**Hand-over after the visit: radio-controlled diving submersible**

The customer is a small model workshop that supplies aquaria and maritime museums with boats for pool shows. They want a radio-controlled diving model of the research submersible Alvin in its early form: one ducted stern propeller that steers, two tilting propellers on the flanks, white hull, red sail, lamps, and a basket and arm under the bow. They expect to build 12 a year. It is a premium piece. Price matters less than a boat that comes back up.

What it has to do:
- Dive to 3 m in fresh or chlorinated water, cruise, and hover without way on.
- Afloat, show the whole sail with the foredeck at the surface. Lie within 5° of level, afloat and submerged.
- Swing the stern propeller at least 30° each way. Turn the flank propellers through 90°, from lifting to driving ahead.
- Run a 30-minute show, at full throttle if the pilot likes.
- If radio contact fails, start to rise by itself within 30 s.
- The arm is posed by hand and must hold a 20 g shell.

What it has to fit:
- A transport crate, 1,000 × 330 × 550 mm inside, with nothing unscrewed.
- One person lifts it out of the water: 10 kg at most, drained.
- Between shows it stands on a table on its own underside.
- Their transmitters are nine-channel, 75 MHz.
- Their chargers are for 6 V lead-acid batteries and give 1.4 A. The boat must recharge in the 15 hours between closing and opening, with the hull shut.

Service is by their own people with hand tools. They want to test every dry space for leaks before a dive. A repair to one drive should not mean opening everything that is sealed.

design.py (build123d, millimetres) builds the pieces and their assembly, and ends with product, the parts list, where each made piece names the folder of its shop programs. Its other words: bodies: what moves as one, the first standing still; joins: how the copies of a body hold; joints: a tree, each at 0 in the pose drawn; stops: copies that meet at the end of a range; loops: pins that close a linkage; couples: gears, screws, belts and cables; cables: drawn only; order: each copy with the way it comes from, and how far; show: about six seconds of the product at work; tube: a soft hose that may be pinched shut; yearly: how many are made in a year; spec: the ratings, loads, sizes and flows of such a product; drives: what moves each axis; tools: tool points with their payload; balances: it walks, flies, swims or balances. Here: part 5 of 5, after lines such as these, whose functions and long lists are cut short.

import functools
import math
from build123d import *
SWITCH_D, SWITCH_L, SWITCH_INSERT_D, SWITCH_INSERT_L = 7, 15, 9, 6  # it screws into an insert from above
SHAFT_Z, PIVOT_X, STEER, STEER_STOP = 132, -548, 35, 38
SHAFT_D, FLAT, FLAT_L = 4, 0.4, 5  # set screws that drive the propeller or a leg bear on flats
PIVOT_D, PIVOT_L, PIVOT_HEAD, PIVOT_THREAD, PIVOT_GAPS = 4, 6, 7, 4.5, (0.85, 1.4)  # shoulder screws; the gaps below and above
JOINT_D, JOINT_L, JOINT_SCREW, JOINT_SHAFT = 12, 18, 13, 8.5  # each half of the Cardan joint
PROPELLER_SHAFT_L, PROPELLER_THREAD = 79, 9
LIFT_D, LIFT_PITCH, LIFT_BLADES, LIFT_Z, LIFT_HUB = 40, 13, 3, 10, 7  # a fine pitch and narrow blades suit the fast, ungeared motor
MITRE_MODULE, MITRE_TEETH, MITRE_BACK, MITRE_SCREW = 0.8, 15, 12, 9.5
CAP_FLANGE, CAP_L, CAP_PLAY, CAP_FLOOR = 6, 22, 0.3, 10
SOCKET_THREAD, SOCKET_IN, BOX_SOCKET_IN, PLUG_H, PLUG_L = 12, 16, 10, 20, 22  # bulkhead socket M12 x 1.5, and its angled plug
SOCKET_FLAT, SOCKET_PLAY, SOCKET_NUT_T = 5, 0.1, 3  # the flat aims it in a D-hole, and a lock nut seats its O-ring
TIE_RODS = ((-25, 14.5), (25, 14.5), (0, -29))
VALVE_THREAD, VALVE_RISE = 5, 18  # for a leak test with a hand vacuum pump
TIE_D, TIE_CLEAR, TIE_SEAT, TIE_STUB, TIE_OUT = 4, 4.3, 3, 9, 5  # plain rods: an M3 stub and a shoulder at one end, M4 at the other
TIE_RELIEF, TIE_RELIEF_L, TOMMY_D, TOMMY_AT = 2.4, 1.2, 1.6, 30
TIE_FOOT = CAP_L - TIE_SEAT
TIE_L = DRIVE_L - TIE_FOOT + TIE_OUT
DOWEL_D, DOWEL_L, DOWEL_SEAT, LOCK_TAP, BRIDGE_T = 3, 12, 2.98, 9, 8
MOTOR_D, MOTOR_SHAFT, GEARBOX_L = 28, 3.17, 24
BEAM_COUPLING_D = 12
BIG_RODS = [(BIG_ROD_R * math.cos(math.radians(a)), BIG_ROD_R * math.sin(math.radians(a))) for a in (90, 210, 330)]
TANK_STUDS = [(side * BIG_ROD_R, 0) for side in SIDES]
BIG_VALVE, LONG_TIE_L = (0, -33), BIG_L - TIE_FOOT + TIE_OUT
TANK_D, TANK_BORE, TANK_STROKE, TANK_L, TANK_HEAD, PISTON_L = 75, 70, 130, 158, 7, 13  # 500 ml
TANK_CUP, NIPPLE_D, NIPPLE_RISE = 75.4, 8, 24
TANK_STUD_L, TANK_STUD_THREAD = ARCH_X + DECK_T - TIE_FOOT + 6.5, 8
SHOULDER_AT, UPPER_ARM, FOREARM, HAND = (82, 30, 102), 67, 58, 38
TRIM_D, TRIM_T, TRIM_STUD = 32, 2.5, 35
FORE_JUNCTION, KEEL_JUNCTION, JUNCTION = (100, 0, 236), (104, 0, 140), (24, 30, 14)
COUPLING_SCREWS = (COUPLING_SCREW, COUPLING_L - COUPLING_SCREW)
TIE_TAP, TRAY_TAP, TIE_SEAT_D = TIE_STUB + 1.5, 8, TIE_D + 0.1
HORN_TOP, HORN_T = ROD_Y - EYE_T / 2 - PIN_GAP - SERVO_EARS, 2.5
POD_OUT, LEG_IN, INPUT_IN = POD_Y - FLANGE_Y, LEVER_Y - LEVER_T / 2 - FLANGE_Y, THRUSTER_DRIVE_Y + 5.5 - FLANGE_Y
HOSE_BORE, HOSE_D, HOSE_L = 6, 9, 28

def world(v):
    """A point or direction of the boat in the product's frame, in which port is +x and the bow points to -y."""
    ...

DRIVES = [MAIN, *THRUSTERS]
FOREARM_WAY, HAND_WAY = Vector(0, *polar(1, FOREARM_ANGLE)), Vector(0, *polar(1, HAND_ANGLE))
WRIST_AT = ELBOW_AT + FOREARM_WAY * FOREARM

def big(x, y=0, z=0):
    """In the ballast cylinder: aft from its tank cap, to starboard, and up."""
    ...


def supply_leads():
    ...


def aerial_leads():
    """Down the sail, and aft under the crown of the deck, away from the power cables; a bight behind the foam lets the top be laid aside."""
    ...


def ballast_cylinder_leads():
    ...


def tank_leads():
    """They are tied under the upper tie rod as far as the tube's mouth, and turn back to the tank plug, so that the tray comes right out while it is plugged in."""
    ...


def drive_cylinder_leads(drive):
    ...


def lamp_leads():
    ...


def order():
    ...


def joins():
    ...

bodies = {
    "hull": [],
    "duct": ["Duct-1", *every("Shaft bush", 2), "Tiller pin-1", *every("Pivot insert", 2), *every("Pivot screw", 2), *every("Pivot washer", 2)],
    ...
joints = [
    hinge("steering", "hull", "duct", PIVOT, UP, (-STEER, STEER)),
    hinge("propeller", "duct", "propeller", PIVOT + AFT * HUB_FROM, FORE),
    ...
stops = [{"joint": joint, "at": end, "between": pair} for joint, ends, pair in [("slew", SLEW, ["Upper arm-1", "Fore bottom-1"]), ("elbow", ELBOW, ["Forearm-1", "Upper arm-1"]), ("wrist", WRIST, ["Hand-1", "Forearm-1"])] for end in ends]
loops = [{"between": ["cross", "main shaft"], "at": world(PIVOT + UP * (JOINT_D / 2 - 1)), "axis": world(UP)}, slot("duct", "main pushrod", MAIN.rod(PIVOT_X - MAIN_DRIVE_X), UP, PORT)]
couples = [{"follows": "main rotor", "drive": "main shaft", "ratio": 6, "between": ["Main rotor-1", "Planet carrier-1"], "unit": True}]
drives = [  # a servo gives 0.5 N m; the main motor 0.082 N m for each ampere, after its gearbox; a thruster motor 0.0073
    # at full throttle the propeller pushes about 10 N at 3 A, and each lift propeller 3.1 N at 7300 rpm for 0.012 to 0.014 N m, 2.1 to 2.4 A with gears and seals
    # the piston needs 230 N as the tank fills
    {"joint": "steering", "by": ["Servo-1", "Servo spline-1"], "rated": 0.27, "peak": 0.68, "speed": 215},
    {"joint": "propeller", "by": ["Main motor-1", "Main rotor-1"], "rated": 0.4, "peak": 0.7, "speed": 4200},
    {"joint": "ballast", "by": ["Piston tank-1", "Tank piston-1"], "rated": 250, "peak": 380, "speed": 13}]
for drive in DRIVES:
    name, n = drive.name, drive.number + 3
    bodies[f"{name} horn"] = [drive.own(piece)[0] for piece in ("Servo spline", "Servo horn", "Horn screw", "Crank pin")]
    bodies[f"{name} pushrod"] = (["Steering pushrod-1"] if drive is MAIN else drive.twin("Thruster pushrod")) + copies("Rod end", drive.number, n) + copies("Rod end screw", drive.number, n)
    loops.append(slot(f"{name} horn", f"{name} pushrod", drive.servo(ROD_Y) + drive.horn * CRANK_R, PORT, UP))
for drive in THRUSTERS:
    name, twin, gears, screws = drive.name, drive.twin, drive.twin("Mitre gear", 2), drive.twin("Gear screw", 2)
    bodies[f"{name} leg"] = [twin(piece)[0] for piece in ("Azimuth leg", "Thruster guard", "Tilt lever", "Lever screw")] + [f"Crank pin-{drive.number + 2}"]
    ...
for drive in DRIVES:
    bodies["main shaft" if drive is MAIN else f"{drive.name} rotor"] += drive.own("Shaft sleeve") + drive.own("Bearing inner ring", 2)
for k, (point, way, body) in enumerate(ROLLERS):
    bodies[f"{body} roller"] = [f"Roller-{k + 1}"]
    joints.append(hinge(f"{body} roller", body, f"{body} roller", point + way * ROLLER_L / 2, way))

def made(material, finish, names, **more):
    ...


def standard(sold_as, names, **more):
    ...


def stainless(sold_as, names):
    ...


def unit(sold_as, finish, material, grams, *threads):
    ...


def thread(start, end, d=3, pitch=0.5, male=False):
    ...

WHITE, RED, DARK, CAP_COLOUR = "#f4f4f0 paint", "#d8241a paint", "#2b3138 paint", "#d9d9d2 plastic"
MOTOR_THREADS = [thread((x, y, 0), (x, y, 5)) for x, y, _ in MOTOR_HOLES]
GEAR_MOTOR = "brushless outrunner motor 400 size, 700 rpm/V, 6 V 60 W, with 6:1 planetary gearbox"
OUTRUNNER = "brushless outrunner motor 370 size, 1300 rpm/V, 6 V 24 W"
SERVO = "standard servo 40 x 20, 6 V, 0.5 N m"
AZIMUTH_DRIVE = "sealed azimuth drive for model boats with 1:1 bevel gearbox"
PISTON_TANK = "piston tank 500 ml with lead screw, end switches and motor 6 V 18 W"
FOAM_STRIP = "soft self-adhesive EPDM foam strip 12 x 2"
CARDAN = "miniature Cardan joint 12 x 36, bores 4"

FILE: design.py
SOCKET_KINDS = {"Sealed": "coding A, 2 poles of 12 A and 2 for signals", "Battery": "M12 power coding, 2 poles of 16 A for 2.5 mm2", "Service": "coding C, 5 poles of 4 A", "Lamp": "coding D, 2 poles of 4 A", "Charging": "coding E, 2 poles of 4 A"}
COUPLING_NUT = thread((0, 0, 4), (0, 0, 12), 12, 1)


def rod_threads(length, outer):
    return [thread((0, 0, -TIE_STUB), (0, 0, -TIE_RELIEF_L), male=True), thread((0, 0, length), (0, 0, length - outer), TIE_D, 0.7, True)]


def rod_seat_threads(points):
    return [thread((x, y, TIE_FOOT), (x, y, TIE_FOOT - TIE_TAP)) for x, y in points]


def sockets(kinds, length):
    return {f"{kind} socket": unit(f"keyed bulkhead socket IP68 with O-ring, {SOCKET_KINDS[kind]}", "nickel", "brass", 12,
                                   thread((0, 0, 0), (0, 0, 2 - length), SOCKET_THREAD, 1.5, True), thread((0, 0, 12), (0, 0, 3), 12, 1, True)) for kind in kinds}


product = {
    "name": "Radio-controlled model of the research submersible Alvin",
    "yearly": 12,
    "pieces": {
        **made("PA12", WHITE, "Fore bottom, After bottom, Tail cone, Foredeck, After deck, Thruster guard"),
        **made("PA12", RED, "Sail"),
        **made("PA12", "white plastic", "Spindle guard"),
        **made("PA12", "#47525f paint", "Duct"),
        **made("PA12", DARK, "Upper arm, Forearm, Hand"),
        **made("resin", "#66737c paint", "Propeller"),
        **made("resin", "#c9ccd0 paint", "Lift propeller"),
        **made("resin", "#3d3c46 paint", "Deck lamp, Bow camera, Lamp bar"),
        **made("acrylic", "#39403f plastic", "Window"),
        **made("acrylic", "#5d6669 plastic", "Porthole"),
        **made("acrylic", "clear", "Drive tube, Ballast tube"),
        **made("acetal (POM)", CAP_COLOUR, "Cable cap, Service cap"),
        **made("acetal (POM)", CAP_COLOUR, "Drive cap, Starboard drive cap", threads=rod_seat_threads(TIE_RODS)),
        **made("acetal (POM)", CAP_COLOUR, "Tank cap", threads=rod_seat_threads(BIG_RODS + TANK_STUDS)),
        **made("acetal (POM)", "white plastic", "Twin clamp, Roller"),
        **made("acrylic", "white plastic", "Beacon"),
        **made("brass C360", "black paint", "Sail knob, Aerial ferrule"),
        **made("aluminium 6061-T6", "aluminium", "Lamp housing, Motor spacer"),
        **made("aluminium 5052-H32", "aluminium", "Servo tray, Tank tray, Tank plate, Motor plate"),
        **made("stainless steel 316", "stainless steel", "Main shaft, Thruster shaft, Steering pushrod, Thruster pushrod, Crank pin, Battery bar, Trim weight"),
        **made("stainless steel 316", "stainless steel", "Tie rod", threads=rod_threads(TIE_L, TIE_OUT)),
        **made("stainless steel 316", "stainless steel", "Long tie rod", threads=rod_threads(LONG_TIE_L, TIE_OUT)),
        **made("stainless steel 316", "stainless steel", "Tank stud", threads=rod_threads(TANK_STUD_L, TANK_STUD_THREAD)),
        **made("stainless steel 316", "stainless steel", "Propeller shaft", threads=[thread((0, 0, PROPELLER_SHAFT_L), (0, 0, PROPELLER_SHAFT_L - PROPELLER_THREAD), SHAFT_D, 0.7, True)]),
        **made("stainless steel 316", "stainless steel", "Drive strap, Ballast strap", flexible=True),
        **made("stainless steel 316", "black paint", "Aerial"),
        **made("phosphor bronze", "bronze", "Shaft bush"),
        **made("brass C360", "brass", "Rod bush, Rod end, Tilt lever, Collar, Main coupling, Shaft sleeve"),
        **made("brass C260", "black paint", "Mast"),
        **made("brass C260", "#b4b9bd paint", "Bow probe, Basket rim"),
        **made("stainless steel 316", "#7c8a88 paint", "Short skid, Long skid, Outrigger, Side foot, Crossbar, Frame post, Frame stay"),
        **made("brass C260", "#3f5260 paint", "Basket"),
        **made("foam", "#e9b7c4 foam", "Foam block, Side foam, Tail foam, Bow foam, Port foam"),
        **made("FR4", "green", "Power board"),
        # Set screws, the horn, pivot and shoulder screws and the motor screws go in with threadlocker, which is not listed
        **stainless("ISO7045 M2x12", "Flange screw"),
        **stainless("ISO7045 M3x8", "Hull screw, Horn screw"),
        **stainless("ISO4762 M3x6", "Motor screw, Board screw, Bar screw"),
        **stainless("ISO4762 M3x8", "Tray screw, Guard screw"),
        **stainless("ISO4762 M3x10", "Servo screw"),
        **stainless("ISO4762 M3x12", "Sail screw"),
        **stainless("ISO4762 M3x16", "Shoulder screw, Lock screw"),
        **stainless("ISO4762 M3x30", "Frame screw"),
        **stainless("ISO4762 M3x35", "Knuckle screw, Spacer screw"),
        **stainless("ISO4762 M3x40", "Long lock screw"),
        **stainless("ISO4026 M3x3", "Rod end screw, Coupling screw, Gear screw, Lever screw, Collar screw"),
        **stainless("ISO4026 M3x4", "Cardan screw"),
        **standard("TAPPING 1.6x5", "Window screw", material="brass", finish="brass"),
        **stainless("TAPPING 2.9x13", "Strap screw"),
        **stainless("TAPPING 2.9x16", "Stay screw"),
        **stainless("TAPPING 2.9x22", "Clamp screw"),
        **stainless(f"ROD M3x{TRIM_STUD}", "Trim stud"),
        **stainless("DIN466 M3", "Trim nut"),
        **stainless("DIN1587 M4", "Dome nut"),
        **stainless("DIN137 M4", "Tie rod spring"),
        **stainless("ISO10511 M2", "Flange nut"),
        **stainless("ISO10511 M3", "Servo nut, Knuckle nut, Lift propeller nut"),
        **stainless("ISO10511 M4", "Propeller nut, Tank nut"),
        **stainless("ISO7089 M4", "Propeller washer, Sealing washer"),
        **stainless("ISO2338 3x16", "Tiller pin"),
        **stainless(f"ISO2338 {DOWEL_D}x{DOWEL_L}", "Dowel"),
        **standard("BEARING 624", "Bearing outer ring, Bearing inner ring"),
        **stainless("STANDOFF M3x6", "Board post"),
        **standard("INSERT M3x5", "Hull insert, Sail insert, Bar insert, Pivot insert, Shoulder insert, Trim insert"),
        **standard("NYLON M4", "Pivot washer"),
        **standard("NYLON M6", "Thrust washer"),
        **standard("ORING 66x3", "Cap O-ring", material="rubber NBR", finish="#c8442a rubber"),
        **standard("ORING 91x3", "Ballast O-ring", material="rubber NBR", finish="#c8442a rubber"),
        **standard("ORING 8x2", "Nipple O-ring", material="rubber NBR"),
        **standard("ORING 4x1.5", "Tie rod O-ring", material="rubber NBR"),
        **standard("ORING 3x1.5", "Rod O-ring", material="rubber NBR"),
        "LED": unit("waterproof white LED, 5 mm, 20 mA, with its leads potted in a boot", "clear", "PC", 0.4),
        "Pivot screw": unit("shoulder screw 4 x 6, M3", "stainless steel", "stainless steel 316", 1.7, thread((0, 0, 0), (0, 0, -PIVOT_THREAD), male=True)),
        "Battery pad": unit(FOAM_STRIP, "black foam", "foam", 0.3),
        "End pad": unit(FOAM_STRIP, "black foam", "foam", 0.1),
        "Wave washer": unit("wave spring washer 3.2 x 7, free height 1, 40 N at 0.5", "stainless steel", "stainless spring steel 301", 0.1),
        **sockets(("Sealed", "Battery", "Service"), SOCKET_IN),
        **sockets(("Lamp", "Charging"), BOX_SOCKET_IN),
        **{f"{kind} plug": unit(f"keyed angled plug IP68 with coupling nut, {SOCKET_KINDS[kind]}", "black plastic", "PA6", grams, COUPLING_NUT) for kind, grams in [("Sealed", 6), ("Battery", 11), ("Service", 6), ("Lamp", 6)]},
        "Aerial socket": unit("insulated single-pole feed-through IP68, M5, with O-ring", "nickel", "brass", 4, thread((0, 0, 0), (0, 0, -CAP_FLOOR), VALVE_THREAD, 0.8, True)),
        "Aerial plug": unit("single-pole push-on plug with angled sealing boot", "black rubber", "rubber EPDM", 1.5),
        "Aerial boot": unit("adhesive-lined heat-shrink sleeve 4.8 to 1.2, 16 long", "black plastic", "LDPE", 0.1),
        "Tank plug": unit("keyed plug, 2 poles of 10 A and 4 for signals", "white plastic", "PA6", 1.5),
        **{name: unit("cable tie 2.5 x 100", "black plastic", "PA6", 0.2) for name in ("Loom tie", "Rod tie")},
        "Charging cap": unit("screw cap IP68 with gasket, M12 x 1", "black plastic", "PA6", 2, COUPLING_NUT),
        "Socket nut": unit("lock nut M12 x 1.5 for bulkhead sockets", "nickel", "brass", 2, thread((0, 0, 0), (0, 0, SOCKET_NUT_T), SOCKET_THREAD, 1.5)),
        "Controller plug": unit("keyed plug, 2 poles of 15 A and 2 for signals", "#e0b020 plastic", "PA6", 2),
        "Thruster coupling": unit("flexible beam coupling 12 x 18, bores 4 and 3.17", "aluminium", "aluminium", 4.5, *[thread((BEAM_COUPLING_D / 2, 0, z), (MOTOR_SHAFT / 2, 0, z)) for z in COUPLING_SCREWS]),
        "Lip seal": unit("shaft lip seal 4 x 12 x 4", "black rubber", "rubber NBR", 0.6),
        "Test valve": unit("screw-in test valve M5 with 4 mm hose tail, O-ring and screw cap", "brass", "brass", 6, thread((0, 0, 0), (0, 0, -CAP_FLOOR), VALVE_THREAD, 0.8, True)),
        "Main motor": unit(GEAR_MOTOR, "dark grey aluminium", "aluminium", 85, *MOTOR_THREADS),
        "Main rotor": unit(GEAR_MOTOR, "#c69a2e paint", "steel", 32),
        "Planet carrier": unit(GEAR_MOTOR, "steel", "steel", 18),
        "Thruster motor": unit(OUTRUNNER, "dark grey aluminium", "aluminium", 28, *MOTOR_THREADS),
        "Thruster rotor": unit(OUTRUNNER, "#c69a2e paint", "steel", 22),
        "Servo": unit(SERVO, "black plastic", "ABS", 42),
        "Servo spline": unit(SERVO, "brass", "brass", 3, thread((0, 0, HORN_TOP - 1.2), (0, 0, HORN_TOP - 9))),
        "Servo horn": unit("aluminium servo horn 16 mm, splined", "aluminium", "aluminium", 1.5),
        "Speed controller": unit("brushless speed controller 6 V 20 A, reversing, with keyed socket and servo outlet", "#b8262a plastic", "ABS", 18),
        "Mitre gear": unit("mitre gear module 0.8, 15 teeth, bore 4", "brass", "brass", 4.8, thread((0, 5, MITRE_SCREW), (0, 2, MITRE_SCREW))),
        "Azimuth flange": unit(AZIMUTH_DRIVE, "#45434f plastic", "ABS", 4),
        "Azimuth leg": unit(AZIMUTH_DRIVE, "white plastic", "ABS", 12),
        "Azimuth input": unit(AZIMUTH_DRIVE, "stainless steel", "stainless steel 316", 7),
        "Azimuth output": unit(AZIMUTH_DRIVE, "stainless steel", "stainless steel 316", 1.8, thread((LIFT_Z + LIFT_HUB - 1, 0, POD_OUT), (LIFT_Z + LIFT_HUB + 4.6, 0, POD_OUT), male=True)),
        "Cardan half": unit(CARDAN, "brass", "brass", 9, thread((JOINT_D / 2, 0, JOINT_SCREW), (2, 0, JOINT_SCREW))),
        "Cardan cross": unit(CARDAN, "stainless steel", "stainless steel 316", 1.2),
        "Piston tank": unit(PISTON_TANK, "#9aa0a6 plastic", "PVC", 460),
        "Tank piston": unit(PISTON_TANK, "stainless steel", "stainless steel 316", 150),
        "Tank motor": unit(PISTON_TANK, "steel", "steel", 90),
        "Tank hose": {**unit("silicone hose 6 x 9", "clear", "silicone", 1), "tube": HOSE_D},
        "Strainer": unit("hose strainer 6 mm", "black plastic", "acetal (POM)", 1),
        "Receiver": unit("radio receiver 75 MHz, 9 channels, 6 V, with failsafe", "black plastic", "ABS", 35),
        "Ballast switch": unit("piston tank switch unit 6 V 10 A with keyed socket, empties whenever it has no signal and on low battery", "#2856a8 plastic", "ABS", 30),
        "Light switch": unit("electronic light switch 6 V 2 A", "#2856a8 plastic", "ABS", 10),
        "Reserve battery": unit("LiFePO4 receiver battery 6.6 V 300 mAh, 20C, with protection circuit", "#3a7d5a plastic", "PVC", 24),
        "Main switch": unit("sealed latching push switch IP68 with potted leads, 1 A", "#26262e plastic", "PA6", 3, thread((0, 0, 0), (0, 0, -10), 7, 0.75, True)),
        "Switch insert": unit("knurled heat-set insert M7 x 0.75", "brass", "brass", 1.3, thread((0, 0, 0), (0, 0, SWITCH_INSERT_L), SWITCH_D, 0.75)),
        "Fuse holder": unit("sealed holder IP68 with blade fuse 15 A and a through terminal for minus", "black rubber", "PVC", 14),
        "Socket box": unit("gel-filled junction box IP68 with M12 entry", "grey plastic", "PC", 13, thread((0, 0, JUNCTION[2]), (0, 0, JUNCTION[2] - BOX_SOCKET_IN - 1), SOCKET_THREAD, 1.5)),
        "Junction box": unit("gel-filled junction box IP68", "grey plastic", "PC", 14),
        "Battery": unit("sealed lead-acid battery 6 V 7 Ah", "#33363a plastic", "ABS", 1200),
    },
    "bodies": bodies,
    "joins": joins(),
    "joints": joints,
    "stops": stops,
    "loops": loops,
    "couples": couples,
    "drives": drives,
    "tools": [{"on": "Hand-1", "at": world(WRIST_AT + HAND_WAY * HAND), "payload_kg": 0.02}],
    "balances": True,
    # One rail of 6 V, 14 Ah, from two batteries. Each has a feed of its own: fuse 15 A, cable 2 x 2.5 mm2, plug 16 A. The feeds meet in the XT60 plug of the power
    # board, before its relay (35 A). Full throttle with the tank running takes 13 A, 6.5 A a feed, so one feed alone brings the boat home; every drive at its peak, 23 A, 11.5 A a feed.
    # The switch on the sail holds the relay's coil (fuse 0.5 A), so it stops every propeller and servo; the tank still empties, on its reserve.
    # Behind the relay each branch has its own fuse and its own socket on the board, so a fault in a drive or a lamp leaves radio and tank alive.
    # Main motor 3 A, 8.5 A at its peak (fuse 10 A), and thruster motors 2.4 A each, 4 A at their peak (fuses 5 A): a speed controller in each drive cylinder,
    # through an XT30 plug (15 A) and a four-core cable with 1 mm2 power cores and 12 A poles.
    # The same cable brings the receiver's signals for that speed controller and for the servo beside it (0.5 A, with its own potentiometer).
    # Tank motor 3 A, 4.6 A at its peak, and its two end switches: the ballast switch (10 A), through an XT30 plug, 0.75 mm2 leads and the tank plug (fuse 5 A). Receiver 0.1 A (fuse 1 A).
    # When the rail behind the relay dies, a changeover relay puts the ballast switch on the reserve battery, and a timer lets it go after a minute.
    # The reserve is charged from the feeds, ahead of the relay, through a Schottky diode and 10 ohms: only a charger lifts them above its own 6.6 V. Its leads are soldered under the board.
    # Sixteen LEDs, 0.32 A (fuse 0.5 A): the light switch, in their plus lead, through the service cable, the junction box under the deck and, by a plug, the socket box in the bow.
    # Their resistors, one each, lie in the gel of these two boxes. The service cable's five cores: lamps, charger, their common minus, and two for the switch on the sail.
    # A charger of 1.4 A reaches both batteries from the capped socket in the sail's hatch, with the hull shut and the relay off (self-resetting fuse 2 A).
    # The aerial is one insulated wire with a feed-through of its own; with the whip it is 1 m long, a quarter wave at 75 MHz.
    "cables": [*supply_leads(), *aerial_leads(), *ballast_cylinder_leads(), *tank_leads(), *(cable for drive in DRIVES for cable in drive_cylinder_leads(drive)), *lamp_leads()],
    "order": order(),
    "show": [
        {"move": {"propeller": 720, "steering": STEER}, "seconds": 1.2},
        {"move": {"propeller": 1800, "steering": -STEER, "starboard tilt": 90, "port tilt": 90, "starboard propeller": 1080, "port propeller": 1080}, "seconds": 1.8},
        {"light": True, "seconds": 0.4},
        {"move": {"propeller": 2160, "steering": 0, "starboard tilt": 0, "port tilt": 0, "starboard propeller": 2160, "port propeller": 2160, "ballast": TANK_STROKE}, "seconds": 1.6},
        {"move": {"starboard propeller": 3240, "port propeller": 3240, "ballast": 0, "slew": -60, "elbow": 20, "wrist": -25}, "seconds": 1.4}],
    "spec": {
        "grams": 8400,
        "volts": 6,
        "loads": [{"in": "Ballast tube-1", "bar": 0.6}],  # the air that the piston displaces
        "flows": [{"of": "water", "bar": 0.3, "in": world(big(-3 - HOSE_L - 4, 0, NIPPLE_RISE)), "out": world(big(CAP_FLOOR + 3, 0, NIPPLE_RISE)), "bore": 4}]},
}
